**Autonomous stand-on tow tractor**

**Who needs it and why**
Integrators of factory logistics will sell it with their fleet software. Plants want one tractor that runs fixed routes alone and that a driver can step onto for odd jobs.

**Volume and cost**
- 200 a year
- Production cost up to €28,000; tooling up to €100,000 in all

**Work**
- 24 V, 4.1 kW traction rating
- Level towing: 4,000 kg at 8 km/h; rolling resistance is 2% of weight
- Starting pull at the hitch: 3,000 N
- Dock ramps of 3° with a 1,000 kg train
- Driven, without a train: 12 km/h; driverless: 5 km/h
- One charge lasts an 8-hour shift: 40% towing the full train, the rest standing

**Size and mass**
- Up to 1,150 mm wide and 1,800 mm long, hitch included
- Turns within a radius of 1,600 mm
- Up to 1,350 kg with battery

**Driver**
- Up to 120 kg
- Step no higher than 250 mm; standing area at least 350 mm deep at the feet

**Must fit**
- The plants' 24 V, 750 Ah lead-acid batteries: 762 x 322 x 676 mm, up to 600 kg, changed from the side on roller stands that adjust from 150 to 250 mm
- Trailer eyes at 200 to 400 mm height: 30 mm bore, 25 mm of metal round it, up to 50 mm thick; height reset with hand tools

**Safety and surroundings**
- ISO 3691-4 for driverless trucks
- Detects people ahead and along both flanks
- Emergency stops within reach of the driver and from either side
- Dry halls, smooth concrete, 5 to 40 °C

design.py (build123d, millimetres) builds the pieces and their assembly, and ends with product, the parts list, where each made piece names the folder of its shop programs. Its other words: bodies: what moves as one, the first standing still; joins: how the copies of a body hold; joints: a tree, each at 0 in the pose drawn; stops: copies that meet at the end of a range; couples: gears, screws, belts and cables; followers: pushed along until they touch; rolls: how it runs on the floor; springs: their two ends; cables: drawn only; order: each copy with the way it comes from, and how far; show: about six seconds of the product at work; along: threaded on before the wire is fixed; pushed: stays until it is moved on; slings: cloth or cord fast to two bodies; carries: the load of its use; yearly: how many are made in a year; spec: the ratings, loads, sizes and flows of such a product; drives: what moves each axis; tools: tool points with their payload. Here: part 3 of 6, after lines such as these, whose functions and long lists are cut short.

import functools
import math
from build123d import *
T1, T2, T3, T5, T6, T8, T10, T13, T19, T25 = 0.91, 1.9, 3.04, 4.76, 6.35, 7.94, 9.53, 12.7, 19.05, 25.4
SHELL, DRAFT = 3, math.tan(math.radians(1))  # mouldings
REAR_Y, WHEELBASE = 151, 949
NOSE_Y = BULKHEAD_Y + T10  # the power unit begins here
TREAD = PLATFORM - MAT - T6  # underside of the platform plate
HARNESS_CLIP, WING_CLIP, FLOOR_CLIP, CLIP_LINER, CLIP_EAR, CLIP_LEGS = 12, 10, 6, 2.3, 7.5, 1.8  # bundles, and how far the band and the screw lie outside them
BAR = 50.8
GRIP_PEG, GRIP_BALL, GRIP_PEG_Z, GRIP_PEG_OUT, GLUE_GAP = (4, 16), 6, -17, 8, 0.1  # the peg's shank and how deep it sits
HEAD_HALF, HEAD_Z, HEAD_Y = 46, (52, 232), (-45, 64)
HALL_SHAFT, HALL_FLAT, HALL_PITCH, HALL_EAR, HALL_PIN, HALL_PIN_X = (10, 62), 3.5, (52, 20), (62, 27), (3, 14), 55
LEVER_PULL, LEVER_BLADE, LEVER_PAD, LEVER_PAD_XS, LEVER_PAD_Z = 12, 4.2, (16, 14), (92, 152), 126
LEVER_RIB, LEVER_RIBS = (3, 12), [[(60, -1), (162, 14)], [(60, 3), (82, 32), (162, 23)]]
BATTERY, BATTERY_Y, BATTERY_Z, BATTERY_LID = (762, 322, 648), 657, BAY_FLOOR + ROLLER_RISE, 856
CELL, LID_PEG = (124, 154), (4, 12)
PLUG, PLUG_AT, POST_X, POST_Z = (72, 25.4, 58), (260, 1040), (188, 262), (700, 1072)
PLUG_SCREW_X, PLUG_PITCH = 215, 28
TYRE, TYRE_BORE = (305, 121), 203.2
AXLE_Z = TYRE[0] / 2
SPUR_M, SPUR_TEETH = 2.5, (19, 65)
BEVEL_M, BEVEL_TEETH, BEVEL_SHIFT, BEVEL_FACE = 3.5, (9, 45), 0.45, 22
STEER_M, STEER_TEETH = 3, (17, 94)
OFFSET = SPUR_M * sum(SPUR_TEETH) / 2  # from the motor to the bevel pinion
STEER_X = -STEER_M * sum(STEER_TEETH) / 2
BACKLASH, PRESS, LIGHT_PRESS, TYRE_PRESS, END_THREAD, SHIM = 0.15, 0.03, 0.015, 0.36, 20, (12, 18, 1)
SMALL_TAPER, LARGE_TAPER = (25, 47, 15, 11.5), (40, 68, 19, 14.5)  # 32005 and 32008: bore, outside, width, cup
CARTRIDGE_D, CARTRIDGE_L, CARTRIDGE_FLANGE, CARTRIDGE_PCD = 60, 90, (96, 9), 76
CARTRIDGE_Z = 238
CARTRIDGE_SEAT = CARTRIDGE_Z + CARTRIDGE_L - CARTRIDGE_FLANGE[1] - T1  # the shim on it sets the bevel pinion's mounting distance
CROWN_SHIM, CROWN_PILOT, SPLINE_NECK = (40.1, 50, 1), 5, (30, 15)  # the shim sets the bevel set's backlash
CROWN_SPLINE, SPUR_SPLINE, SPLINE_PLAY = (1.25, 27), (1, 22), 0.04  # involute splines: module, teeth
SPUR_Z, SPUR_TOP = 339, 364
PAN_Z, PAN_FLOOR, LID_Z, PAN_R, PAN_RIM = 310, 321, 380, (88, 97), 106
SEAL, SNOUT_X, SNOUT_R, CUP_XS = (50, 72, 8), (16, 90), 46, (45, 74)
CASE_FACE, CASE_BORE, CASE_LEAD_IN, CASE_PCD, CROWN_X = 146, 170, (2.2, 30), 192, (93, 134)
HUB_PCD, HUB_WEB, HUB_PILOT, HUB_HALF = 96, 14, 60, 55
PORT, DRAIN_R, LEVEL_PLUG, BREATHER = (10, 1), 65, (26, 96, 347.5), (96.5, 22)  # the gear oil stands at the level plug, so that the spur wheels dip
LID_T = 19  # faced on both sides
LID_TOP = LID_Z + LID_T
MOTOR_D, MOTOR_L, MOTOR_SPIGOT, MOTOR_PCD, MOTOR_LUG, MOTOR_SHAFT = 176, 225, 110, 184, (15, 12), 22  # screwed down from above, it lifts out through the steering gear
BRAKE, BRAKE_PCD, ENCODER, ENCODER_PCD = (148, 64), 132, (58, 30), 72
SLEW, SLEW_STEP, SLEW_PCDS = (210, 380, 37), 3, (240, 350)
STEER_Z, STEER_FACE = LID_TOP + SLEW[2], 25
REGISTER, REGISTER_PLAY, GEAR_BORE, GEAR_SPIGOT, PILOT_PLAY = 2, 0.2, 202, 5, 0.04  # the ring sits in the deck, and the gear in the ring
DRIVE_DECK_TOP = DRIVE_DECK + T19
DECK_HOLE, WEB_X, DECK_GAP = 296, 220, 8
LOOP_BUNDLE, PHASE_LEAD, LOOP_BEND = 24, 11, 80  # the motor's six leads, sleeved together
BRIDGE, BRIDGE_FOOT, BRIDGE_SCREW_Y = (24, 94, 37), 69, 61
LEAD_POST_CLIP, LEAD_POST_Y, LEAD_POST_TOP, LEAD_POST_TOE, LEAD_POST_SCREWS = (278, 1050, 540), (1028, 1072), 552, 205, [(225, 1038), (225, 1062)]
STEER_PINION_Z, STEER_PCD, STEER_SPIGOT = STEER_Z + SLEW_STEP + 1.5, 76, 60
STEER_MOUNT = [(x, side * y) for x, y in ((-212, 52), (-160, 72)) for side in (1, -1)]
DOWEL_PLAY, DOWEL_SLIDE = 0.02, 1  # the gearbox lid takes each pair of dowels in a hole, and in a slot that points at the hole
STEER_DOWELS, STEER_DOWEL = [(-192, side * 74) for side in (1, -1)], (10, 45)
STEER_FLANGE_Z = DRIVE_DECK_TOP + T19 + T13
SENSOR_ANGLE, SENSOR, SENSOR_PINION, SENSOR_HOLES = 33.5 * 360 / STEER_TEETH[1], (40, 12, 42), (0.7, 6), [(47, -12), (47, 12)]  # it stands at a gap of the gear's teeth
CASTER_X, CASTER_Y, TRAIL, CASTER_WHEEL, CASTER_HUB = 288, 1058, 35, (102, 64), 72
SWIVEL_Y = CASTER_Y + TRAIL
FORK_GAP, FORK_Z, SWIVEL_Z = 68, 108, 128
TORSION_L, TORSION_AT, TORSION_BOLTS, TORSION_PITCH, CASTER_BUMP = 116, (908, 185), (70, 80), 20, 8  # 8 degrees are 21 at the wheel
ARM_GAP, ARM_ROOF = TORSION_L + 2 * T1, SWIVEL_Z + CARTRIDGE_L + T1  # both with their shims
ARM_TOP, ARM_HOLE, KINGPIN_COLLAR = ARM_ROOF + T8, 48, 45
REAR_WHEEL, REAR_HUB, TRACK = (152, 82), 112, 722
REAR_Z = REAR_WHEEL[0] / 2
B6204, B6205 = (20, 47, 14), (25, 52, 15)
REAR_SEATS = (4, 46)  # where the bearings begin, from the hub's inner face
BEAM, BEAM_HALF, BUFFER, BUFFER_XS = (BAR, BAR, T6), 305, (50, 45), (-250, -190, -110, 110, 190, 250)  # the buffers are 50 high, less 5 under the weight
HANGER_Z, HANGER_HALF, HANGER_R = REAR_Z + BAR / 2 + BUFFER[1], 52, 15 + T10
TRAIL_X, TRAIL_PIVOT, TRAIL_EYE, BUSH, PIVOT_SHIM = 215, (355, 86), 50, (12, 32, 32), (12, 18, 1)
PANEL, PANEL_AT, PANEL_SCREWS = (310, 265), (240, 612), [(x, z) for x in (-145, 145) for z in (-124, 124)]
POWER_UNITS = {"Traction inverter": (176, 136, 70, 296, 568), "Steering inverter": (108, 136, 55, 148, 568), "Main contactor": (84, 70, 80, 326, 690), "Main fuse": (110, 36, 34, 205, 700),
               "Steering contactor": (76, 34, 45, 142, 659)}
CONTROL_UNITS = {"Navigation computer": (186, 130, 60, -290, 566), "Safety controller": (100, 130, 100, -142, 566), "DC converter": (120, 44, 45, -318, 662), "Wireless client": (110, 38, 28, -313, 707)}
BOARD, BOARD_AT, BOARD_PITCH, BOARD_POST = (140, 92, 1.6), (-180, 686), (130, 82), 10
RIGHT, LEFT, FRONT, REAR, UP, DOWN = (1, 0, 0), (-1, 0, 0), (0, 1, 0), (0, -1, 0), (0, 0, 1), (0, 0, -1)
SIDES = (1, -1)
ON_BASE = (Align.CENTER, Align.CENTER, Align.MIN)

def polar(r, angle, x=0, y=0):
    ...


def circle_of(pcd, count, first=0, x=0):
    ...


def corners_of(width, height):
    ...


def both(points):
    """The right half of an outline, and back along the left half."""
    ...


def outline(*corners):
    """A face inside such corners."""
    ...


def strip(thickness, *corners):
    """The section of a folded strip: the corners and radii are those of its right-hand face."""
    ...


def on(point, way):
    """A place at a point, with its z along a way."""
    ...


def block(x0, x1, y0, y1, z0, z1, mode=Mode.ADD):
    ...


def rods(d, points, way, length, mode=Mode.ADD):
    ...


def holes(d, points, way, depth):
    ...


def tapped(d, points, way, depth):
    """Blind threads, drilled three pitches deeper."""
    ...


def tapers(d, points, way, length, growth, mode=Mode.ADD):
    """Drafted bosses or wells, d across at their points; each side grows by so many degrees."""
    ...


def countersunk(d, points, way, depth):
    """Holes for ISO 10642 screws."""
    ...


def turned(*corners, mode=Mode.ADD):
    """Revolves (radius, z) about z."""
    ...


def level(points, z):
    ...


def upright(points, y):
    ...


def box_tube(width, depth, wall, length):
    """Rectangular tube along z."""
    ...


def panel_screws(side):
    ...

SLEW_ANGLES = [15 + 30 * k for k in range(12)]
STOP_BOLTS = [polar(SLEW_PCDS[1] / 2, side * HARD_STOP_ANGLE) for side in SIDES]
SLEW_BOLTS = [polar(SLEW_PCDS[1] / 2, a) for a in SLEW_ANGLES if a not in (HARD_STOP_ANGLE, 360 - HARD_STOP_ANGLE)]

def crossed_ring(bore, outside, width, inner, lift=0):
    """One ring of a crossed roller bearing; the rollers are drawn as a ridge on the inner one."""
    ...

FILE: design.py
def d_seat():
    """The seat for a switch's shaft: it slips on, the flat drives it, and a spring pin keeps it."""
    d, end = HALL_SHAFT[0] + 0.2, HALL_SHAFT[1]
    with BuildPart(mode=Mode.PRIVATE) as pin:
        rods(d, [(LEVER_X, 0, 0)], RIGHT, end - LEVER_X)
        block(LEVER_X, end, -d, d, -0.1 - HALL_FLAT, -d, Mode.SUBTRACT)
    return pin.part


LEVER_X, THUMBWHEEL = HEAD_HALF + 1, (27, 40, 34)


def thumbwheel_body(inset):
    wide, high, long = THUMBWHEEL
    with BuildPart(mode=Mode.PRIVATE) as body:
        with BuildSketch(Plane.YZ.offset(LEVER_X)):
            add(outline((0, -high, 6), (wide, 0, 18), (0, high, 6), (-wide, 0, 18)))
            if inset:
                offset(amount=-inset)
        extrude(amount=long - inset, taper=1)
        fillet(body.faces().sort_by(Axis.X)[-1].edges(), 4 - inset)
    return body.part


def thumbwheel_pin():
    with BuildPart(mode=Mode.PRIVATE) as pin:
        add(d_seat())
        tapers(6.8, [(HALL_SHAFT[1], 0, 0)], RIGHT, LEVER_X + THUMBWHEEL[2] - SHELL - HALL_SHAFT[1], -1)
    return pin.part


PEG_FOOT = (LEVER_X + THUMBWHEEL[2] - GRIP_PEG[1], 0, GRIP_PEG_Z)


def peg_core():
    with BuildPart(mode=Mode.PRIVATE) as pin:
        tapers(GRIP_PEG[0] - 0.5, [PEG_FOOT], RIGHT, GRIP_PEG[1], 0.6)
    return pin.part


def thumbwheel_moulding():
    with BuildPart(mode=Mode.PRIVATE) as wheel:
        add(thumbwheel_body(0))
        add(thumbwheel_body(SHELL), mode=Mode.SUBTRACT)
        tapers(15, [(LEVER_X, 0, 0)], RIGHT, THUMBWHEEL[2] - 1, 0.6)
        tapers(9, [Vector(PEG_FOOT) - (2, 0, 0)], RIGHT, GRIP_PEG[1] + 1, 0.6)
        add([thumbwheel_pin(), peg_core()], mode=Mode.SUBTRACT)
    return wheel.part


def make_thumbwheel():
    with BuildPart() as wheel:
        add(thumbwheel_moulding())
        holes(HALL_PIN[0], [(HALL_PIN_X, -THUMBWHEEL[0], 0)], FRONT, 2 * THUMBWHEEL[0])
        holes(GRIP_PEG[0] + GLUE_GAP, [PEG_FOOT], RIGHT, GRIP_PEG[1])
    return wheel.part


def brake_lever_body():
    """Its ribs stand on the side away from the rider. Fully pulled, it lies on two pads of the handle, which take the squeeze."""
    with BuildPart(mode=Mode.PRIVATE) as lever:
        with BuildSketch(Plane.XZ):
            add(outline((LEVER_X, 0), (76, -4, 20), (171, 11, 5), (169, 27, 5), (74, 51, 12), (LEVER_X, 44)))
        extrude(amount=LEVER_BLADE / 2, both=True)
        for rib in LEVER_RIBS:
            with BuildSketch(Plane.XZ):
                add(strip(LEVER_RIB[0], *rib))
            extrude(amount=LEVER_RIB[1], dir=FRONT, taper=1)
        rods(16, [(LEVER_X, 0, 0)], RIGHT, HALL_SHAFT[1] + SHELL - LEVER_X)
    return lever.part


def make_brake_lever():
    with BuildPart() as lever:
        add(brake_lever_body())
        add(d_seat(), mode=Mode.SUBTRACT)
        holes(HALL_PIN[0], [(HALL_PIN_X, -10, 0)], FRONT, 20)
    return lever.part


def make_left_brake_lever():
    return mirror(make_brake_lever(), Plane.XZ)


# ---- Gear teeth and bearings

def flank(module, teeth, shift, radius, backlash=BACKLASH):
    """Half of a tooth's angular thickness at a radius, for a pressure angle of 20 degrees."""
    pressure = math.radians(20)
    angle = math.acos(min(1, module * teeth / 2 * math.cos(pressure) / radius))
    return (math.pi / 2 + 2 * shift * math.tan(pressure) - backlash / module) / teeth + math.tan(pressure) - pressure - math.tan(angle) + angle


def spur(module, teeth, backlash=BACKLASH):
    """An involute wheel's face, with a tooth on +x."""
    r = module * teeth / 2
    root, low = r - 1.25 * module, max(r * math.cos(math.radians(20)), r - 0.9 * module)
    rise = [(low + (r + module - low) * k / 4) for k in range(5)]
    edges = []
    for k in range(teeth):
        at = lambda radius, angle: Vector(*polar(radius, math.degrees(angle) + 360 * k / teeth))
        sides = [[at(radius, way * flank(module, teeth, 0, radius, backlash)) for radius in rise] for way in (-1, 1)]
        waist = flank(module, teeth, 0, low, backlash)
        foot = waist + 0.25 * module / r
        fillets = [Edge.make_three_point_arc(at(root, way * foot), at(root + 0.2 * module, way * (waist + 0.08 * module / r)), side[0]) for way, side in zip((-1, 1), sides)]
        edges += [fillets[0], Edge.make_spline(sides[0]), Edge.make_line(sides[0][-1], sides[1][-1]), Edge.make_spline(sides[1][::-1]), fillets[1], Edge.make_line(at(root, foot), at(root, 2 * math.pi / teeth - foot))]
    return Face(Wire(edges))


def spline_tip(module, teeth):
    return module * (teeth + 2) / 2


def spline_bore(module, teeth):
    return module * (teeth - 1.2)


def spline_outline(module, teeth):
    """The corners of a hub's spline, with a space on +x."""
    rise = [module * (teeth / 2 + step) for step in (-0.6, -0.2, 0.25, 0.7, 1.15)]
    return [polar(r, 360 * k / teeth + way * math.degrees(flank(module, teeth, 0, r, 0))) for k in range(teeth) for way in (-1, 1) for r in rise[::-way]]


def splined_hub(spline, low, high):
    r = spline_bore(*spline) / 2
    turned((0, low), (r + 0.5, low), (r, low + 0.5), (r, high - 0.5), (r + 0.5, high), (0, high), mode=Mode.SUBTRACT)
    extrude(Plane.XY.offset(low) * outline(*spline_outline(*spline)), amount=high - low, dir=UP, mode=Mode.SUBTRACT)


def splined_shaft(spline, low, high):
    """Cuts the teeth into a shaft that is turned to their tips."""
    with BuildSketch(Plane.XY.offset(low), mode=Mode.PRIVATE) as gaps:
        Circle(spline_tip(*spline) + 1)
        add(spur(*spline, SPLINE_PLAY), mode=Mode.SUBTRACT)
    extrude(gaps.sketch, amount=high - low, dir=UP, mode=Mode.SUBTRACT)


def bevel_point(teeth, mate, height, share=1):
    """(radius, distance from the apex) at a height over the pitch cone; share runs from the apex to the heel."""
    cone = math.atan2(teeth, mate)
    return share * (BEVEL_M * teeth / 2 + height * math.cos(cone)), share * (BEVEL_M * mate / 2 - height * math.sin(cone))


BEVEL_TOE = 1 - BEVEL_FACE / (BEVEL_M * math.hypot(*BEVEL_TEETH) / 2)

def bevel_gaps(teeth, mate, shift):
    """The spaces between straight bevel teeth, with a tooth on +x and the apex at the origin."""
    virtual = teeth / math.cos(math.atan2(teeth, mate))
    r, side = BEVEL_M * virtual / 2, []
    for step in (-1.2, -0.6, 0, 0.6, 1.2):
        radius = r + (step + shift) * BEVEL_M
        angle = math.pi / virtual - flank(BEVEL_M, virtual, shift, radius) + 0.06 / r
        x, z = bevel_point(teeth, mate, radius * math.cos(angle) - r)
        side.append(Vector(x, radius * math.sin(angle), z))
    x, z = bevel_point(teeth, mate, (1.6 + shift) * BEVEL_M)
    side.append(Vector(x, side[-1].Y, z))
    section = side + [Vector(p.X, -p.Y, p.Z) for p in reversed(side)]
    gap = Solid.make_loft([Wire.make_polygon([p * share for p in section]) for share in (BEVEL_TOE - 0.04, 1.04)], ruled=True)
    return [gap.rotate(Axis.Z, 360 * (k + 0.5) / teeth) for k in range(teeth)]


def keyway(bore, width, depth, low, high):
    """A bore with its DIN 6885 keyway toward +x."""
    turned((0, low), (bore / 2 + 0.5, low), (bore / 2, low + 0.5), (bore / 2, high - 0.5), (bore / 2 + 0.5, high), (0, high), mode=Mode.SUBTRACT)
    block(0, bore / 2 + depth, -width / 2, width / 2, low, high, Mode.SUBTRACT)


def key_body(width, height, length, floor, middle, mode=Mode.ADD):
    """A round-ended key along z, standing on x = floor."""
    with BuildSketch(Plane.YZ.offset(floor), mode=Mode.PRIVATE) as key:
        with Locations((0, middle)):
            SlotOverall(length, width, rotation=90)
    extrude(key.sketch, amount=height, mode=mode)


def taper_cup(bore, outside, width, cup):
    """Its back lies on z = 0."""
    with BuildPart() as ring:
        turned((outside / 2, 0, -0.8), (outside / 2, cup, -0.3), (outside / 2 - 1.3, cup), (outside / 2 - 1.3 - 0.25 * cup, 0))
    return ring.part


def taper_cone(bore, outside, width, cup):
    """With its rollers, drawn as one band; its back lies on z = width."""
    race = lambda z: outside / 2 - 1.33 - 0.25 * (cup - z)
    with BuildPart() as ring:
        turned((bore / 2, 0, -0.3), (bore / 2 + 3, 0), (bore / 2 + 3, 1.5), (race(1.5), 1.5), (race(cup), cup), (bore / 2 + 5.5, cup + 1), (bore / 2 + 5.5, width), (bore / 2, width, -0.8))
    return ring.part


def ball_ring(bore, outside, width, inner):
    split_r = bore / 2 + 0.16 * (outside - bore)
    with BuildPart() as ring:
        if inner:
            turned((bore / 2, 0, -0.6), (split_r, 0), (split_r, width), (bore / 2, width, -0.6))
        else:
            turned((split_r + 0.3, 0), (outside / 2, 0, -0.6), (outside / 2, width, -0.6), (split_r + 0.3, width))
    return ring.part


# ---- Drive unit, about the steering axis

WHEEL_AXIS = Pos(0, 0, AXLE_Z) * Rot(0, 90, 0)  # its z is the tractor's x
CASE_SCREWS = [polar(PAN_R[1], a) for a in (90, 150, 210, 270)] + [polar(PAN_R[1], a, OFFSET) for a in (-90, -30, 30, 90)]
CASE_DOWELS = [(OFFSET / 2, side * PAN_R[1]) for side in SIDES]
CARTRIDGE_SCREWS = circle_of(CARTRIDGE_PCD, 4, 45)
CASE_COVER_SCREWS = circle_of(CASE_PCD, 6, 30)
RING_BOLTS = [polar(SLEW_PCDS[0] / 2, a) for a in SLEW_ANGLES]
RING_DOWELS, MOTOR_SCREWS = [polar(SLEW_PCDS[0] / 2, a) for a in (120, 240)], circle_of(MOTOR_PCD, 4, 45)
LID_DOWEL_HOLES, LID_DOWEL_SLOTS = zip(CASE_DOWELS, RING_DOWELS)
GEAR_BOLTS, DOG_BOLTS = RING_BOLTS[1:-1], [RING_BOLTS[0], RING_BOLTS[-1]]
CORED_NECK, CORED_SNOUT, CORED_CHAMBER = CARTRIDGE_D - 5, LARGE_TAPER[1] - 8, CASE_BORE - 6


def stadium(r, z):
    with BuildSketch(Plane.XY.offset(z), mode=Mode.PRIVATE) as plan:
        with Locations((OFFSET / 2, 0)):
            SlotCenterToCenter(OFFSET, 2 * r)
    return plan.sketch


@functools.cache
def case_body():
    """Pan for the spur stage, neck, bevel chamber and snout. It parts at y = 0."""
    with BuildPart(mode=Mode.PRIVATE) as pan:
        loft([stadium(r, z) for r, z in ((PAN_R[1], PAN_Z), (PAN_R[1], LID_Z - 32), (PAN_RIM, LID_Z - 24), (PAN_RIM, LID_Z))], ruled=True)
        with BuildSketch(Plane.YZ):
            add(outline(*both([(0, PAN_Z + 0.1), (120, PAN_Z + 3.5), (120, LID_Z + 5)])))
        extrude(amount=250, both=True, mode=Mode.INTERSECT)
    with BuildPart(mode=Mode.PRIVATE) as neck:
        for z, x, long, wide in ((AXLE_Z + 10, 105.5, 39.5, 50), (264, 105.5, 39.5, 52), (PAN_Z + 5, 124, 58, 78)):
            with BuildSketch(Plane((x, 0, z), x_dir=FRONT, z_dir=UP)):
                Ellipse(wide, long)
        loft(ruled=True)
    with BuildPart(mode=Mode.PRIVATE) as chamber:
        turned((0, SNOUT_X[0]), (SNOUT_R, SNOUT_X[0]), (SNOUT_R + 2, 63, 12), (92, 104, 12), (93, 113, 5), (PAN_RIM, 121, 5), (PAN_RIM, CASE_FACE), (0, CASE_FACE))
    return pan.part.fuse(neck.part, WHEEL_AXIS * chamber.part)


@functools.cache
def case_core():
    with BuildPart(mode=Mode.PRIVATE) as pan:
        extrude(stadium(PAN_R[0], PAN_FLOOR), amount=LID_Z + 30 - PAN_FLOOR)
        fillet(pan.faces().sort_by(Axis.Z)[0].edges(), 5)
        rods(CORED_NECK, [(OFFSET, 0, 202)], UP, PAN_FLOOR - 200)
    with BuildPart(mode=Mode.PRIVATE) as chamber:
        turned((0, -14), (CORED_SNOUT / 2, -14), (CORED_SNOUT / 2, SNOUT_X[1]), (62, SNOUT_X[1], 8), (CORED_CHAMBER / 2, 109, 8), (CORED_CHAMBER / 2, CASE_FACE + 30), (0, CASE_FACE + 30))
    return pan.part.fuse(WHEEL_AXIS * chamber.part)


def seat(d, point, way, depth, lead=0.4, angle=45):
    """A bore with a lead-in."""
    holes(d, [point], way, depth)
    with Locations(on(point, way)):
        Cone(d / 2 + lead * math.tan(math.radians(angle)), d / 2, lead, align=ON_BASE, mode=Mode.SUBTRACT)


def make_gear_case():
    with BuildPart() as case:
        add(case_body())
        add(case_core(), mode=Mode.SUBTRACT)
        holes(CARTRIDGE_FLANGE[0] + 4, [(OFFSET, 0, CARTRIDGE_SEAT)], UP, PAN_FLOOR - CARTRIDGE_SEAT + 1)
        seat(CARTRIDGE_D, (OFFSET, 0, CARTRIDGE_SEAT), DOWN, CARTRIDGE_SEAT - CARTRIDGE_Z + 3)
        tapped(8, [(OFFSET + x, y, CARTRIDGE_SEAT) for x, y in CARTRIDGE_SCREWS], DOWN, 14)
        tapped(8, level(CASE_SCREWS, LID_Z), DOWN, 17)
        holes(8 - LIGHT_PRESS, level(CASE_DOWELS, LID_Z), DOWN, 12)
        seat(CASE_BORE, (CASE_FACE, 0, AXLE_Z), LEFT, 12, *CASE_LEAD_IN)  # its mouth is wider than the O-ring
        tapped(8, [(CASE_FACE, y, AXLE_Z - x) for x, y in CASE_COVER_SCREWS], LEFT, 16)
        holes(LARGE_TAPER[1] - PRESS, [(CUP_XS[1], 0, AXLE_Z)], RIGHT, SNOUT_X[1] - CUP_XS[1])
        holes(LARGE_TAPER[1] - PRESS, [(CUP_XS[0], 0, AXLE_Z)], LEFT, CUP_XS[0])
        seat(SEAL[1], (SNOUT_X[0], 0, AXLE_Z), RIGHT, SEAL[2])
        holes(16, [LEVEL_PLUG], FRONT, PAN_RIM - LEVEL_PLUG[1])
        holes(PORT[0], [LEVEL_PLUG], REAR, LEVEL_PLUG[1] - PAN_R[0])
    return case.part


O_RING, O_GROOVE, CASE_COVER_T = (165, 3), (-7, -3), 12


def make_case_cover():
    r = CASE_BORE / 2 - 0.04
    with BuildPart() as cover:
        turned((0, 3), (72, 3), (72, -10, -0.5), (r, -10, -1), (r, O_GROOVE[0]), (r - 2.36, O_GROOVE[0]), (r - 2.36, O_GROOVE[1]), (r, O_GROOVE[1]), (r, 0), (PAN_RIM, 0, -0.5), (PAN_RIM, CASE_COVER_T, -2), (0, CASE_COVER_T))
        holes(9, level(CASE_COVER_SCREWS, 0), UP, CASE_COVER_T)
        holes(PORT[0], [(DRAIN_R, 0, 0)], UP, CASE_COVER_T)
    return cover.part


def make_o_ring():
    with BuildPart() as ring:
        Torus(sum(O_RING) / 2, O_RING[1] / 2)
    return ring.part


def oil_plug(height):
    """On its copper ring, which lies on z = 0."""
    with BuildPart() as plug:
        turned(*shank(PORT[0], 7), (PORT[0] / 2, 0), (6.75, 0), (6.75, 1), (7, 1), (7, 1 + height, -0.5), (0, 1 + height))
        socket(5, 1 + height, 5)
    return plug.part


def make_shaft_seal():
    bore, outside, width = SEAL
    with BuildPart() as seal:
        turned((bore / 2 + 2, 0), (outside / 2, 0, -0.7), (outside / 2, width, -0.7), (outside / 2 - 3, width), (outside / 2 - 3, 2.3), (bore / 2 + 2.5, 2.3), (bore / 2 + 2.5, 7.5), (bore / 2 + 1.8, 7.5), (bore / 2, 5.8))
    return seal.part


SHAFT_PILOT, SHAFT_FLANGE = HUB_PILOT - 0.08, (124, 13)
SHAFT_STEPS = (CUP_XS[0] - LARGE_TAPER[2], CROWN_X[0] + CROWN_PILOT, CROWN_X[1] - SHIM[2])
SPLINE_START = SHAFT_STEPS[1] + SPLINE_NECK[1]


def wheel_shaft_blank():
    """The journal also centres the crown wheel; the hob runs out over the neck."""
    land, journal, end = SHAFT_STEPS
    pilot, bearing, neck, gear = SHAFT_PILOT / 2, (LARGE_TAPER[0] + PRESS) / 2, SPLINE_NECK[0] / 2, spline_tip(*CROWN_SPLINE)
    with BuildPart() as shaft:
        turned((0, 2 - HUB_WEB), (pilot, 2 - HUB_WEB, -1), (pilot, 0), (SHAFT_FLANGE[0] / 2, 0, -0.5), (SHAFT_FLANGE[0] / 2, SHAFT_FLANGE[1], -0.5), (SEAL[0] / 2, SHAFT_FLANGE[1]), (SEAL[0] / 2, land, -1),
               (bearing, land), (bearing, journal, -1), (neck, journal, 2), (neck, SPLINE_START, 2), (gear, SPLINE_START), (gear, end, -1), (0, end))
        holes(12, level(circle_of(HUB_PCD, 6), 0), UP, SHAFT_FLANGE[1])
        tapped(10, [(0, 0, end)], DOWN, END_THREAD)
    return shaft.part


def make_wheel_shaft():
    blank = wheel_shaft_blank()
    with BuildPart() as shaft:
        add(blank)
        splined_shaft(CROWN_SPLINE, SPLINE_START - 2, SHAFT_STEPS[2])
    return shaft.part


def make_crown_wheel():
    """Its apex is the origin."""
    teeth, tip, root = BEVEL_TEETH[::-1], (1 - BEVEL_SHIFT) * BEVEL_M, (-1.6 - BEVEL_SHIFT) * BEVEL_M
    front, back = CROWN_X[0] + CROWN_SHIM[2] - OFFSET, CROWN_X[1] - OFFSET
    toe, heel = bevel_point(*teeth, root, BEVEL_TOE), bevel_point(*teeth, root)
    with BuildPart() as wheel:
        turned((0, front), (25.5, front), (28, front + 6), (28, toe[1] + 1, 3), (toe[0] - 1, toe[1] + 1), toe, bevel_point(*teeth, tip, BEVEL_TOE), bevel_point(*teeth, tip), heel, (heel[0] - 2, back), (0, back))
        add(bevel_gaps(*teeth, -BEVEL_SHIFT), mode=Mode.SUBTRACT)
        splined_hub(CROWN_SPLINE, front, back)
        seat(LARGE_TAPER[0] + 2 * PRESS, (0, 0, front), UP, CROWN_PILOT + 1)
    return wheel.part


SPUR_BORE, MOTOR_KEY = 22, (6, 6, 20)
SPUR_HUB_Z = CARTRIDGE_Z + CARTRIDGE_L


def make_bevel_pinion():
    """With its shaft; its apex is the origin."""
    tip, root = (1 + BEVEL_SHIFT) * BEVEL_M, (-1.5 + BEVEL_SHIFT) * BEVEL_M
    back, step, end = (z - AXLE_Z for z in (CARTRIDGE_Z, SPUR_HUB_Z - 1, SPUR_TOP - SHIM[2]))
    toe, heel, r = bevel_point(*BEVEL_TEETH, root, BEVEL_TOE), bevel_point(*BEVEL_TEETH, root), SMALL_TAPER[0] / 2 + 0.005
    with BuildPart() as pinion:
        turned((0, toe[1]), toe, bevel_point(*BEVEL_TEETH, tip, BEVEL_TOE), bevel_point(*BEVEL_TEETH, tip), heel, (heel[0], back - 2.5), (17.5, back - 2.5), (17.5, back), (r, back), (r, step, -0.3), (spline_tip(*SPUR_SPLINE), step), (spline_tip(*SPUR_SPLINE), end, -0.5), (0, end))
        add(bevel_gaps(*BEVEL_TEETH, BEVEL_SHIFT), mode=Mode.SUBTRACT)
        splined_shaft(SPUR_SPLINE, step, end)
        holes(10, [(0, 0, end)], DOWN, 18)
    return pinion.part


def make_cartridge():
    """Carries two taper bearings back to back: the bevel pinion's in oil, and each caster's in grease, between a V-ring and a cap."""
    r, seat_r, depth = CARTRIDGE_D / 2 - 0.015, (SMALL_TAPER[1] - PRESS) / 2, SMALL_TAPER[2]
    under = CARTRIDGE_L - CARTRIDGE_FLANGE[1]
    with BuildPart() as cartridge:
        turned((seat_r, 0, -0.5), (r, 0, -1), (r, under), (CARTRIDGE_FLANGE[0] / 2, under, -0.5), (CARTRIDGE_FLANGE[0] / 2, CARTRIDGE_L, -0.5), (seat_r, CARTRIDGE_L, -0.5),
               (seat_r, CARTRIDGE_L - depth), (seat_r - 3, CARTRIDGE_L - depth), (seat_r - 3, depth), (seat_r, depth))
        holes(9, level(CARTRIDGE_SCREWS, under), UP, CARTRIDGE_FLANGE[1])
    return cartridge.part


def make_cartridge_shim():
    """Chosen from 0.3 to 1.5: under the flange it sets the bevel pinion's depth, and over it a caster's height."""
    with BuildPart() as shim:
        with BuildSketch():
            Circle(CARTRIDGE_FLANGE[0] / 2)
            Circle(CARTRIDGE_D / 2 + 0.25, mode=Mode.SUBTRACT)
            with Locations(*CARTRIDGE_SCREWS):
                Circle(4.5, mode=Mode.SUBTRACT)
        extrude(amount=T1)
    return shim.part


def make_end_washer(d):
    with BuildPart() as washer:
        with BuildSketch():
            Circle(d / 2)
            Circle(5.5, mode=Mode.SUBTRACT)
        extrude(amount=T5)
    return washer.part


def make_small_end_washer():
    return make_end_washer(33)


def make_large_end_washer():
    return make_end_washer(48)


MOTOR_PINION_Z = (SPUR_Z - 2, SPUR_TOP + 3)


def make_motor_pinion():
    low, high = MOTOR_PINION_Z
    with BuildPart() as pinion:
        extrude(spur(SPUR_M, SPUR_TEETH[0]), amount=high - low, dir=UP)
        keyway(SPUR_BORE, MOTOR_KEY[0], 2.8, 0, high - low)
    return pinion.part


def make_spur_wheel():
    with BuildPart() as wheel:
        extrude(spur(SPUR_M, SPUR_TEETH[1]), amount=SPUR_TOP - SPUR_Z, dir=UP)
        turned((0, 0), (22, 0), (22, -6), (18, SPUR_HUB_Z - SPUR_Z), (0, SPUR_HUB_Z - SPUR_Z))
        splined_hub(SPUR_SPLINE, SPUR_HUB_Z - SPUR_Z, SPUR_TOP - SPUR_Z)
    return wheel.part


def make_gearbox_lid():
    """It lies metal to metal on the case, as the motor does on it: both faces and the screws' threads take anaerobic sealant."""
    wide = SLEW_PCDS[0] / 2 + 15
    angle = math.degrees(math.acos((wide - PAN_RIM) / OFFSET))
    with BuildPart() as lid:
        with BuildSketch():
            with BuildLine():
                large = CenterArc((0, 0), wide, angle, 360 - 2 * angle)
                small = CenterArc((OFFSET, 0), PAN_RIM, -angle, 2 * angle)
                Line(large @ 1, small @ 0)
                Line(small @ 1, large @ 0)
            make_face()
        extrude(amount=LID_T)
        seat(MOTOR_SPIGOT, (0, 0, LID_T), DOWN, LID_T)
        holes(9, level(CASE_SCREWS, 0), UP, LID_T)
        holes(8, level(MOTOR_SCREWS, 0), UP, LID_T)
        holes(14, level(CASE_SCREWS, LID_T), DOWN, 9)
        holes(10, level(RING_BOLTS, 0), UP, LID_T)
        holes(8 + DOWEL_PLAY, level(LID_DOWEL_HOLES, 0), UP, LID_T)
        with BuildSketch():
            with Locations(*LID_DOWEL_SLOTS):
                SlotCenterToCenter(2 * DOWEL_SLIDE, 8 + DOWEL_PLAY, rotation=90)
        extrude(amount=LID_T, mode=Mode.SUBTRACT)
        holes(PORT[0], [(*polar(*BREATHER), 0)], UP, LID_T)
    return lid.part


MOTOR_STUDS = [(-95, y) for y in (-20, 0, 20)]


def make_motor_stator():
    """Its face lies on z = 0."""
    r = MOTOR_D / 2
    fins = [p for z in range(34, MOTOR_L - 40, 16) for p in ((r - 6, z), (r - 6, z + 10), (r, z + 10), (r, z + 16))]
    with BuildPart() as stator:
        turned((15.05, -3.5), (MOTOR_SPIGOT / 2 - 0.02, -3.5, -0.5), (MOTOR_SPIGOT / 2 - 0.02, 0), (r, 0, -2), (r, 34), *fins, (r, MOTOR_L, -4), (12.55, MOTOR_L), (12.55, 197.05), (50.5, 197.05), (50.5, 27.95), (15.05, 27.95))
        block(10 - r, -100, -28, 28, MOTOR_L - 60, MOTOR_L - 12)
        rods(8, level(MOTOR_STUDS, MOTOR_L - 12), UP, 12)
        with BuildSketch():  # four lugs, each under a flute for the driver
            with PolarLocations(MOTOR_PCD / 2 - 6, 4, 45):
                SlotCenterToCenter(12, MOTOR_LUG[0])
        extrude(amount=MOTOR_LUG[1])
        holes(MOTOR_LUG[0] + 2, level(MOTOR_SCREWS, MOTOR_LUG[1]), UP, MOTOR_L)
        holes(9, level(MOTOR_SCREWS, 0), UP, MOTOR_LUG[1])
        holes(6, level(circle_of(BRAKE_PCD, 3, 60), MOTOR_L), DOWN, 15)
    return stator.part


def make_motor_rotor():
    """With its two keys."""
    end, shoulder = SPUR_Z - LID_TOP, MOTOR_PINION_Z[1] - LID_TOP
    r = MOTOR_SHAFT / 2 - 0.01
    with BuildPart() as rotor:
        turned((0, end), (r, end, -0.5), (r, shoulder), (15, shoulder), (15, 28), (50, 28), (50, 197), (12.49, 197), (12.49, MOTOR_L + 38), (6, MOTOR_L + 38), (6, MOTOR_L + BRAKE[1] + 24), (0, MOTOR_L + BRAKE[1] + 24))
        key_body(*MOTOR_KEY, MOTOR_SHAFT / 2 - 3.5, (end + shoulder) / 2)
        key_body(8, 7, 20, 8.5, MOTOR_L + 22)
        holes(10, [(0, 0, end)], UP, 18)
    return rotor.part


BRIDGE_SCREWS = [(0, side * BRIDGE_SCREW_Y) for side in SIDES]


def make_brake_body():
    with BuildPart() as body:
        turned((21.5, 0), (BRAKE[0] / 2, 0), (BRAKE[0] / 2, 9), (21.5, 9))
        turned((21.5, 19), (BRAKE[0] / 2, 19), (BRAKE[0] / 2, 27), (BRAKE[0] / 2 - 3, 27), (BRAKE[0] / 2 - 3, 28), (BRAKE[0] / 2, 28), (BRAKE[0] / 2, BRAKE[1], -1.5), (21.5, BRAKE[1]))
        rods(11, level(circle_of(BRAKE_PCD, 3, 60), 9), UP, 10)
        holes(6.4, level(circle_of(BRAKE_PCD, 3, 60), 0), UP, BRAKE[1])
        holes(4, level(circle_of(ENCODER_PCD, 2, 90), BRAKE[1]), DOWN, 10)
        holes(5, level(BRIDGE_SCREWS, BRAKE[1]), DOWN, 10)
    return body.part


def make_brake_disc():
    with BuildPart() as disc:
        turned((0, 9.15), (55, 9.15), (55, 18.85), (21, 18.85), (21, 34), (0, 34))
        keyway(25, 8, 3.3, 9.15, 34)
    return disc.part


def make_motor_encoder():
    with BuildPart() as encoder:
        with BuildSketch():
            SlotCenterToCenter(ENCODER_PCD, 12, rotation=90)
        extrude(amount=2)
        Cylinder(ENCODER[0] / 2, ENCODER[1], align=ON_BASE)
        rods(12, [(2 - ENCODER[0] / 2, 0, 18)], LEFT, 14)
        holes(12.1, [(0, 0, 0)], UP, 26)
        holes(4.5, level(circle_of(ENCODER_PCD, 2, 90), 0), UP, 2)
    return encoder.part


LOOP_EAR, LOOP_RISE = LOOP_BUNDLE / 2 + CLIP_EAR, LOOP_BUNDLE / 2 + CLIP_LINER
LEAD_POST_X = LEAD_POST_CLIP[0] - LOOP_RISE


def make_lead_bridge():
    """It stands on the brake, over the encoder, and holds the motor's leads on the steering axis."""
    width, span, height = BRIDGE
    with BuildPart() as bridge:
        with BuildSketch(Plane.YZ):
            add(strip(T3, *both([(BRIDGE_FOOT, T3), (span / 2, T3, T3 + 1), (span / 2, height, 2 * T3 + 1)])))
        extrude(amount=width / 2, both=True)
        holes(5.5, level(BRIDGE_SCREWS, 0), UP, T3)
        holes(5, [(0, LOOP_EAR, height)], DOWN, T3)
    return bridge.part


def make_lead_post():
    """It stands on the drive deck, and holds the other end of the leads' loop."""
    rear, front = LEAD_POST_Y
    with BuildPart() as post:
        with BuildSketch(Plane.XZ.offset(-front)):
            add(strip(T5, (LEAD_POST_TOE, DRIVE_DECK_TOP), (LEAD_POST_X, DRIVE_DECK_TOP, 2 * T5 + 1), (LEAD_POST_X, LEAD_POST_TOP)))
        extrude(amount=front - rear)
        holes(9, level(LEAD_POST_SCREWS, DRIVE_DECK_TOP), UP, T5)
        holes(5, [(LEAD_POST_X, LEAD_POST_CLIP[1], LEAD_POST_CLIP[2] - LOOP_EAR)], LEFT, T5)
    return post.part


def make_slewing_inner_ring():
    with BuildPart() as ring:
        add(crossed_ring(*SLEW, True, SLEW_STEP))
        holes(11, level(RING_BOLTS, 0), UP, SLEW[2])
        holes(8 - LIGHT_PRESS, level(RING_DOWELS, 0), UP, 14)
    return ring.part


def make_slewing_outer_ring():
    with BuildPart() as ring:
        add(crossed_ring(*SLEW, False, SLEW_STEP))
        holes(12, level(SLEW_BOLTS + STOP_BOLTS, SLEW[2] + SLEW_STEP), DOWN, 24)
    return ring.part


def make_steering_gear():
    pilot = (SLEW[0] - PILOT_PLAY) / 2
    with BuildPart() as gear:
        extrude(spur(STEER_M, STEER_TEETH[1]), amount=STEER_FACE, dir=UP)
        turned((0, 0), (pilot, 0), (pilot, -GEAR_SPIGOT, -1), (0, -GEAR_SPIGOT))
        holes(GEAR_BORE, [(0, 0, STEER_FACE)], DOWN, STEER_FACE + GEAR_SPIGOT)
        holes(11, level(RING_BOLTS, 0), UP, STEER_FACE)
        holes(18, level(GEAR_BOLTS, STEER_FACE), DOWN, 11)
    return gear.part


def make_steering_dog():
    """It meets the heads of the two stop screws 7.5 degrees past the steering's range."""
    half = [(106, 43, 4), (128, 43, 8), (142, 14, 12), (186, 14, 4)]
    with BuildPart() as dog:
        with BuildSketch():
            add(outline(*[(x, -y, r) for x, y, r in half], *half[::-1]))
            with Locations(*DOG_BOLTS):
                Circle(5.25, mode=Mode.SUBTRACT)
        extrude(amount=T6)
    return dog.part


STEER_HUB, STEER_SET_Z, STEER_KEYWAY = (40, 38), 31, 6.1  # the key slides into the keyway, and the set screw clamps it there


def make_steering_pinion():
    with BuildPart() as pinion:
        extrude(spur(STEER_M, STEER_TEETH[0]), amount=STEER_FACE - 1, dir=UP)
        turned((0, 1), (STEER_HUB[0] / 2, 1), (STEER_HUB[0] / 2, STEER_HUB[1], -1), (0, STEER_HUB[1]))
        keyway(SPUR_BORE, STEER_KEYWAY, 2.8, 0, STEER_HUB[1])
        holes(6, [(STEER_HUB[0] / 2, 0, STEER_SET_Z)], LEFT, 10)
    return pinion.part


def steering_mount(bore):
    with BuildSketch(mode=Mode.PRIVATE) as plan:
        add(outline((-228, -88, 10), (-116, -88, 10), (-116, 88, 10), (-228, 88, 10)))
        with Locations((STEER_X, 0)):
            Circle(bore / 2, mode=Mode.SUBTRACT)
        with Locations(*STEER_MOUNT):
            Circle(5.5, mode=Mode.SUBTRACT)
    return plan.sketch


def make_steering_spacer():
    with BuildPart() as spacer:
        with BuildSketch():
            add(steering_mount(66))
            Circle(DECK_HOLE / 2 + 8, mode=Mode.SUBTRACT)
        extrude(amount=T19)
        holes(STEER_DOWEL[0] + 0.5, level(STEER_DOWELS, 0), UP, T19)
    return spacer.part


def make_steering_plate():
    with BuildPart() as plate:
        extrude(steering_mount(STEER_SPIGOT), amount=T13)
        seat(STEER_SPIGOT + PILOT_PLAY, (STEER_X, 0, T13), DOWN, T13)
        holes(STEER_DOWEL[0] + 0.02, level(STEER_DOWELS, 0), UP, T13)
        countersunk(6, level(circle_of(STEER_PCD, 4, 45, STEER_X), 0), UP, T13)
    return plate.part


STEER_LENGTHS = (95, 130, 25)  # reducer, motor, encoder


def make_steering_reducer():
    with BuildPart() as reducer:
        turned((11.05, -3), (STEER_SPIGOT / 2, -3, -0.5), (STEER_SPIGOT / 2, 0), (46, 0, -1), (46, STEER_LENGTHS[0] - 14), (50, STEER_LENGTHS[0] - 10), (50, STEER_LENGTHS[0]), (0, STEER_LENGTHS[0]), (0, 40.05), (25.05, 40.05), (25.05, 24.95), (11.05, 24.95))
        holes(6, level(circle_of(STEER_PCD, 4, 45), 0), UP, 15)
    return reducer.part


def make_steering_motor():
    """With its encoder on top."""
    _, motor, encoder = STEER_LENGTHS
    with BuildPart() as case:
        turned((0, 0), (50, 0), (50, 14), (48, 14), (48, motor - 14), (50, motor - 14), (50, motor, -3), (30, motor), (30, motor + encoder, -2), (0, motor + encoder))
        block(-22, 22, -60, -40, motor - 45, motor - 5)
    return case.part


def make_steering_output():
    """The reducer's planet carrier and shaft, with its key."""
    end = STEER_PINION_Z + 1 - STEER_FLANGE_Z
    with BuildPart() as shaft:
        turned((0, end), (SPUR_BORE / 2 - 0.01, end, -0.5), (SPUR_BORE / 2 - 0.01, 25), (25, 25), (25, 40), (0, 40))
        key_body(*MOTOR_KEY[:2], 32, SPUR_BORE / 2 - 3.5, end + 20)
    return shaft.part


def make_angle_sensor():
    """It reads the drive unit's true angle, also at switch-on. Its bracket stands on z = 0."""
    d, low, high = SENSOR
    with BuildPart() as sensor:
        with BuildSketch(Plane.XZ):
            add(strip(3, (0, low), (32, low, 3), (32, 0, 6), (56, 0)))
        extrude(amount=19, both=True)
        rods(d, [(0, 0, low)], UP, high - low)
        holes(8.1, [(0, 0, low)], UP, 10)
        holes(16.1, [(0, 0, low + 9.95)], UP, 6.1)
        holes(6.6, level(SENSOR_HOLES, 0), UP, 3)
    return sensor.part


def make_angle_pinion():
    low, face = SENSOR_PINION
    with BuildPart() as pinion:
        extrude(Plane.XY.offset(low) * spur(STEER_M, STEER_TEETH[0]), amount=face, dir=UP)
        rods(8, [(0, 0, low)], UP, SENSOR[1] + 10 - low)
        rods(16, [(0, 0, SENSOR[1] + 10)], UP, 6)
    return pinion.part


HUB_WEB_R, HUB_RIM_R = 64, (89, 91)


def make_wheel_hub():
    r, (inner, outer) = (TYRE_BORE + TYRE_PRESS) / 2, HUB_RIM_R
    with BuildPart() as hub:
        turned((HUB_PILOT / 2, 0, -1), (HUB_WEB_R, 0), (HUB_WEB_R + 2, -2), (inner, -2, 6), (outer, HUB_HALF), (r, HUB_HALF, -2), (r, -HUB_HALF, -2), (outer, -HUB_HALF), (inner, 2 - HUB_WEB, 6),
               (HUB_WEB_R + 2, 2 - HUB_WEB), (HUB_WEB_R, -HUB_WEB), (HUB_PILOT / 2, -HUB_WEB, -0.5))
        holes(13, level(circle_of(HUB_PCD, 6), 0), DOWN, HUB_WEB)
    return hub.part


def tyre(d, width, bore, edge):
    with BuildPart() as ring:
        turned((bore / 2, -width / 2), (d / 2, 0.4 * edge - width / 2, edge), (d / 2, width / 2 - 0.4 * edge, edge), (bore / 2, width / 2))
    return ring.part


def make_drive_tyre():
    """Its steel band is sold at 203.2, and is drawn as the hub has stretched it."""
    return tyre(*TYRE, TYRE_BORE + TYRE_PRESS - 3 * PRESS, 10)


# ---- Casters, about their swivel

ARM_SCREWS = corners_of(TORSION_PITCH, TORSION_PITCH)


def make_torsion_housing():
    """About its axis. The rib on top holds the arm against the spring's preload."""
    foot, roof = NOSE_Y - TORSION_AT[0], ARM_ROOF - TORSION_AT[1]
    half = TORSION_L / 2 - 3
    with BuildPart() as housing:
        with BuildSketch(Plane.YZ):
            RectangleRounded(54, 54, 5)
            add(outline((foot, -52), (foot + 12, -52), (foot + 12, -20), (0, -20), (0, 20), (foot + 12, 20), (foot + 12, 52), (foot, 52)))
            Circle(20.05, mode=Mode.SUBTRACT)
        extrude(amount=half, both=True)
        block(-45, 45, 16, 22, 21, roof)
        holes(10, upright(corners_of(*TORSION_BOLTS), foot), FRONT, 12)
    return housing.part


def make_torsion_core():
    half = TORSION_L / 2
    with BuildPart() as core:
        revolve(outline((-half, 0), (half, 0), (half, 24), (half - 2.95, 24), (half - 2.95, 20), (2.95 - half, 20), (2.95 - half, 24), (-half, 24)), Axis.X)
        for side in SIDES:
            holes(8, [(side * half, *p) for p in ARM_SCREWS], (-side, 0, 0), 20)
    return core.part


def make_arm_shim():
    """Chosen from 0.3 to 1.5, to fill the bent and coated arm."""
    with BuildPart() as shim:
        with BuildSketch():
            Circle(24)
            with Locations(*ARM_SCREWS):
                Circle(4.5, mode=Mode.SUBTRACT)
        extrude(amount=T1)
    return shim.part


def make_swivel_cap():
    """Its flange lies on the arm with z = 0."""
    r = ARM_HOLE / 2 + 0.15
    with BuildPart() as cap:
        turned((r - 2, -7), (r, -7, -0.7), (r, 0), (r + 2, 0), (r + 2, 2), (r, 2), (r, 9, 3), (4.5, 9), (4.5, 13), (2.4, 14), (3.2, 17), (2, 19), (0, 19), (0, 7), (r - 2, 7))
    return cap.part


def make_swivel_seal():
    """Stretched on the kingpin's collar; its lip presses on the cartridge's end, which lies at z = 0."""
    r = KINGPIN_COLLAR / 2 - 0.6
    with BuildPart() as seal:
        turned((r, -7), (r + 5, -7), (r + 5, -3), (r + 1.8, -2.6), (r + 5.8, -0.2), (r + 5.8, 0.6), (r + 4.8, 0.6), (r, -2.2))
    return seal.part


def make_caster_arm():
    top, y, z = ARM_TOP, TORSION_AT[0] - SWIVEL_Y, TORSION_AT[1]
    with BuildPart() as arm:
        with BuildSketch(Plane.XZ):
            add(strip(T8, *both([(ARM_GAP / 2 + T8, z - 30), (ARM_GAP / 2 + T8, top, 10 + T8)])))
        extrude(amount=250, both=True)
        with BuildSketch(Plane.YZ):
            add(outline((y - 25, z - 25, 8), (y + 40, z - 25, 40), (54, z, 10), (54, top), (y - 25, top)))
        extrude(amount=ARM_GAP, both=True, mode=Mode.INTERSECT)
        holes(ARM_HOLE, [(0, 0, top)], DOWN, T8)
        holes(8, level(CARTRIDGE_SCREWS, top), DOWN, T8)
        for side in SIDES:  # countersunk, so that the arm has no play on the spring's core
            countersunk(8, [(side * (ARM_GAP / 2 + T8), y + u, z + v) for u, v in ARM_SCREWS], (-side, 0, 0), T8)
    return arm.part


def make_caster_fork():
    top, z = FORK_Z + T6, CASTER_WHEEL[0] / 2
    with BuildPart() as fork:
        with BuildSketch(Plane.XZ):
            add(strip(T6, *both([(FORK_GAP / 2 + T6, z - 20), (FORK_GAP / 2 + T6, top, 11 + T6)])))
        extrude(amount=80, both=True)
        with BuildSketch(Plane.YZ):
            add(outline((-TRAIL - 18, z - 17, 16), (12 - TRAIL, z - 17, 16), (32, top - 34, 15), (32, top), (-TRAIL - 18, top)))
        extrude(amount=FORK_GAP, both=True, mode=Mode.INTERSECT)
        holes(20.3, [(0, 0, top)], DOWN, T6)
        holes(10.5, [(-FORK_GAP, -TRAIL, z)], RIGHT, 2 * FORK_GAP)
    return fork.part


def make_kingpin():
    top, r, end = FORK_Z + T6, SMALL_TAPER[0] / 2 - 0.005, SWIVEL_Z + CARTRIDGE_L - SHIM[2]
    with BuildPart() as pin:
        turned((0, FORK_Z + 1), (10, FORK_Z + 1, -0.5), (10, top), (KINGPIN_COLLAR / 2, top, -0.5), (KINGPIN_COLLAR / 2, SWIVEL_Z, -1), (r, SWIVEL_Z), (r, end, -1), (0, end))
        tapped(10, [(0, 0, end)], DOWN, END_THREAD)
    return pin.part


def make_caster_hub():
    half, (_, outside, width) = CASTER_WHEEL[1] / 2, B6204
    r = (outside - LIGHT_PRESS) / 2  # N7, against a shoulder; tighter would take up the bearing's play
    with BuildPart() as hub:
        turned((r, -half, -0.5), (CASTER_HUB / 2, -half, -1), (CASTER_HUB / 2, half, -1), (r, half, -0.5), (r, half - width), (r - 3, half - width), (r - 3, width - half), (r, width - half))
    return hub.part


def make_caster_tyre():
    return tyre(*CASTER_WHEEL, CASTER_HUB - 3 * PRESS, 5)

def make_caster_axle():
    """It is shorter than the fork is wide; the shims, chosen from 1.5 to 2.5, fill the rest."""
    half, r, step = FORK_GAP / 2 - 0.6, B6204[0] / 2 - 0.005, CASTER_WHEEL[1] / 2 - B6204[2]
    with BuildPart() as axle:
        turned((0, -half), (r, -half, -0.5), (r, -step), (12.5, -step), (12.5, step), (r, step), (r, half, -0.5), (0, half))
        for side in SIDES:
            tapped(10, [(0, 0, side * half)], (0, 0, -side), 16)
    return axle.part


# ---- Rear axle

WHEEL_X = (TRACK - REAR_WHEEL[1]) / 2  # the rear wheels' inner faces
STUB_END = REAR_SEATS[1] + B6205[2]


def make_axle_beam():
    """Along z, its top toward +y."""
    with BuildPart() as beam:
        with Locations((0, 0, -BEAM_HALF)):
            add(box_tube(*BEAM, 2 * BEAM_HALF))
        holes(11, [(0, 0, x) for x in BUFFER_XS], FRONT, BAR)
        holes(20, [(0, 0, x) for x in BUFFER_XS], REAR, BAR)
    return beam.part


def make_stub_axle():
    """z = 0 is the wheel's inner face."""
    collar, r = BEAM_HALF - WHEEL_X, B6205[0] / 2 - 0.005
    with BuildPart() as stub:
        turned((0, collar - 40), (18.9, collar - 40, -1.5), (18.9, collar), (22, collar), (22, -3, -1), (16, -3), (16, REAR_SEATS[0]), (r, REAR_SEATS[0]), (r, STUB_END - 1, -1), (0, STUB_END - 1))
        tapped(10, [(0, 0, STUB_END - 1)], DOWN, END_THREAD)
    return stub.part


def make_trailing_arm():
    """Its root is as deep as the beam, so that its welds lie on the beam's top and bottom walls."""
    (y, z), face, r = TRAIL_PIVOT, REAR_Y + BAR / 2, TRAIL_EYE / 2
    with BuildPart() as arm:
        with BuildSketch(Plane.YZ):
            add(outline((face, REAR_Z - BAR / 2), (face + BAR, z - r, 100), (y + r, z - r, r - 3), (y + r, z + r, r - 3), (y - r, z + r, 100), (face, REAR_Z + BAR / 2)))
        extrude(amount=T25 / 2, both=True)
        seat(BUSH[1] - PRESS, (T25 / 2, y, z), LEFT, T25, 1, 30)
    return arm.part


def make_pivot_lug():
    y, z = TRAIL_PIVOT
    with BuildPart() as lug:
        with BuildSketch(Plane.YZ):
            add(outline((y - 45, TREAD), (y - 18, z - 22, 18), (y + 18, z - 22, 18), (y + 45, TREAD)))
            with Locations((y, z)):
                Circle(BUSH[0] / 2 + 0.25, mode=Mode.SUBTRACT)
        extrude(amount=T10 / 2, both=True)
    return lug.part


def make_axle_hanger():
    with BuildPart() as hanger:
        with BuildSketch(Plane.YZ):
            add(strip(T10, *both([(-HANGER_HALF, TREAD), (-HANGER_HALF, HANGER_Z, HANGER_R)])))
        extrude(amount=BEAM_HALF - 10, both=True)
        holes(10, [(x, 0, HANGER_Z) for x in BUFFER_XS], UP, T10)
    return hanger.part


def make_axle_buffer():
    with BuildPart() as buffer:
        Cylinder(BUFFER[0] / 2, BUFFER[1], align=ON_BASE)
        rods(10, [(0, 0, BUFFER[1])], UP, 28)
        tapped(10, [(0, 0, 0)], UP, 10)
    return buffer.part


def sleeve(bore, outside, length):
    with BuildPart() as ring:
        turned((bore / 2, 0), (outside / 2, 0), (outside / 2, length), (bore / 2, length))
    return ring.part


def make_rear_hub():
    r, long = (B6205[1] - LIGHT_PRESS) / 2, REAR_WHEEL[1]  # N7
    inner = REAR_SEATS[0] + B6205[2]
    with BuildPart() as hub:
        turned((r, 0, -0.5), (REAR_HUB / 2, 0, -1), (REAR_HUB / 2, long, -1), (50, long), (43, long - 5), (r, long - 5, -0.5), (r, REAR_SEATS[1]), (r - 3, REAR_SEATS[1]), (r - 3, inner), (r, inner))
    return hub.part


def make_rear_tyre():
    return tyre(*REAR_WHEEL, REAR_HUB - 3 * PRESS, 7)


def make_wheel_spacer():
    return sleeve(B6205[0] + 0.3, 31.5, REAR_SEATS[1] - REAR_SEATS[0] - B6205[2])


def make_hub_cap():
    r = B6205[1] / 2 + 0.15
    with BuildPart() as cap:
        turned((r - 2, -7), (r, -7, -0.7), (r, 0, -0.5), (0, 0), (0, -1.5), (r - 2, -1.5))
    return cap.part


# ---- Battery and electrics

LID_POSTS = corners_of(BATTERY[0] - 30, BATTERY[1] - 6)


def make_battery_tray():
    width, length, height = BATTERY
    with BuildPart() as tray:
        Box(width, length, height, align=ON_BASE)
        fillet(tray.edges().filter_by(Axis.Z), 5)
        block(6 - width / 2, width / 2 - 6, 6 - length / 2, length / 2 - 6, 6, height, Mode.SUBTRACT)
        for side in SIDES:
            with BuildSketch(Plane.YZ.offset(side * (width / 2 - 3))):
                with Locations((0, height - 35)):
                    SlotOverall(70, 32)  # lifting eye
            extrude(amount=3, both=True, mode=Mode.SUBTRACT)
        holes(LID_PEG[0] + 0.5, level(LID_POSTS, height), DOWN, LID_PEG[1] + 1)
    return tray.part


def make_battery_cell():
    with BuildPart() as cell:
        Box(*CELL, BATTERY[2] - 2, align=ON_BASE)
        rods(34, [(0, 0, BATTERY[2] - 2)], UP, 14)
        rods(22, [(0, side * 48, BATTERY[2] - 2) for side in SIDES], UP, 10)
    return cell.part


def make_battery_lid():
    """On four posts, whose pegs stand in the tray's rim, and with a round hole for the leads."""
    width, length, height = BATTERY
    low = BATTERY_LID - BATTERY_Z - height
    with BuildPart() as lid:
        block(-width / 2, width / 2, -length / 2, length / 2, low, low + 3)
        for side in SIDES:
            block(-width / 2, width / 2, side * length / 2, side * (length / 2 - 3), low - 9, low)
        for x, y in LID_POSTS:
            block(x - 10, x + 10, y - 3, y + 3, 0, low)
        rods(LID_PEG[0], level(LID_POSTS, 0), DOWN, LID_PEG[1])
        holes(46, [(334, 48, low)], UP, 3)
    return lid.part


def make_battery_tag():
    with BuildPart() as tag:
        with BuildSketch(Plane.XZ):
            RectangleRounded(70, 26, 5)
        extrude(amount=4)
    return tag.part


def make_battery_plug(fixed):
    """One half of the connector; they meet at x = 0."""
    length, thick, wide = PLUG
    way = -1 if fixed else 1
    with BuildPart() as plug:
        block(0, way * length, -thick, 0, -wide / 2, wide / 2)
        fillet(plug.edges().filter_by(Axis.X), 2.5)
        half = wide / 2 - 4 + (0 if fixed else PRESS)
        block(0, -18, 4 - thick, -4, -half, half, Mode.SUBTRACT if fixed else Mode.ADD)
        holes(16, [(way * length, -thick / 2, side * 12.7) for side in SIDES], (-way, 0, 0), 6)
        holes(6.6, [(way * (PLUG_AT[0] - PLUG_SCREW_X), 0, side * PLUG_PITCH / 2) for side in SIDES], REAR, thick)
    return plug.part


UNITS = POWER_UNITS | CONTROL_UNITS
SOCKETS = {"Traction inverter": 8, "Steering inverter": 6, "Main contactor": 3, "Main fuse": 4, "Steering contactor": 3, "Navigation computer": 8, "Safety controller": 19, "DC converter": 5, "Wireless client": 1}
SOCKET_ROWS = (28, -28, 0, -50, 50)


def unit_holes(name):
    width, height = UNITS[name][:2]
    return corners_of(width - 14, height - 14) if height > 100 else [(side * (width - 14) / 2, 0) for side in SIDES]


def unit_sockets(name):
    """In one row, or several on the tall units."""
    (width, height), count = UNITS[name][:2], SOCKETS[name]
    across = min(math.ceil(count / 2), 4) if height > 100 else count
    return [((k % across + 0.5) * (width - 30) / across - (width - 30) / 2, SOCKET_ROWS[k // across] * (height > 100)) for k in range(count)]


def make_unit(name):
    """A cased unit on its base flange, with its terminals and sockets toward +y."""
    width, height, depth = UNITS[name][:3]
    with BuildPart() as unit:
        block(14 - width / 2, width / 2 - 14, 0, depth, -height / 2, height / 2)
        fillet(unit.faces().sort_by(Axis.Y)[-1].edges(), 3)
        block(-width / 2, width / 2, 0, 4, -height / 2, height / 2)
        holes(5.5, upright(unit_holes(name), 0), FRONT, 4)
        rods(13, upright(unit_sockets(name), depth), FRONT, 8)
    return unit.part


def unit_screws(units):
    return [(x + dx, z + dz) for name, (*_, x, z) in units.items() for dx, dz in unit_holes(name)]


BOARD_SCREWS = [(BOARD_AT[0] + x, BOARD_AT[1] + z) for x, z in corners_of(*BOARD_PITCH)]


def panel(side, units):
    with BuildPart() as plate:
        with BuildSketch(Plane.XZ):
            with Locations((side * PANEL_AT[0], PANEL_AT[1])):
                RectangleRounded(PANEL[0], PANEL[1] + 4, 6)
        extrude(amount=-T10)
        holes(6.6, upright(panel_screws(side), 0), FRONT, T10)
        holes(5, upright(unit_screws(units), 0), FRONT, T10)
    return plate.part


def make_heat_spreader():
    """It lies with thermal paste on a masked patch of the bulkhead."""
    return panel(1, POWER_UNITS)


def make_control_panel():
    with BuildPart() as plate:
        add(panel(-1, CONTROL_UNITS))
        holes(3, upright(BOARD_SCREWS, 0), FRONT, T10)
    return plate.part


def make_vehicle_board():
    with BuildPart() as board:
        with BuildSketch():
            Rectangle(*BOARD[:2])
            with GridLocations(*BOARD_PITCH, 2, 2):
                Circle(1.6, mode=Mode.SUBTRACT)
        extrude(amount=BOARD[2])
    return board.part


def grommet(width, depth, r, length):
    """Its flange lies on z = 0; its sleeve is 0.25 a side larger than the hole."""
    with BuildPart() as ring:
        for grown, amount, mode in ((2, 1.5, Mode.ADD), (0.25, -length, Mode.ADD), (-1.5, 1.5, Mode.SUBTRACT), (-1.5, -length, Mode.SUBTRACT)):
            with BuildSketch():
                if 2 * r == width:
                    Circle(r + grown)
                elif 2 * r == depth:
                    SlotOverall(width + 2 * grown, depth + 2 * grown)
                else:
                    RectangleRounded(width + 2 * grown, depth + 2 * grown, r + grown)
            extrude(amount=amount, mode=mode)
    return ring.part


def round_grommet(d, length):
    return grommet(d, d, d / 2, length)
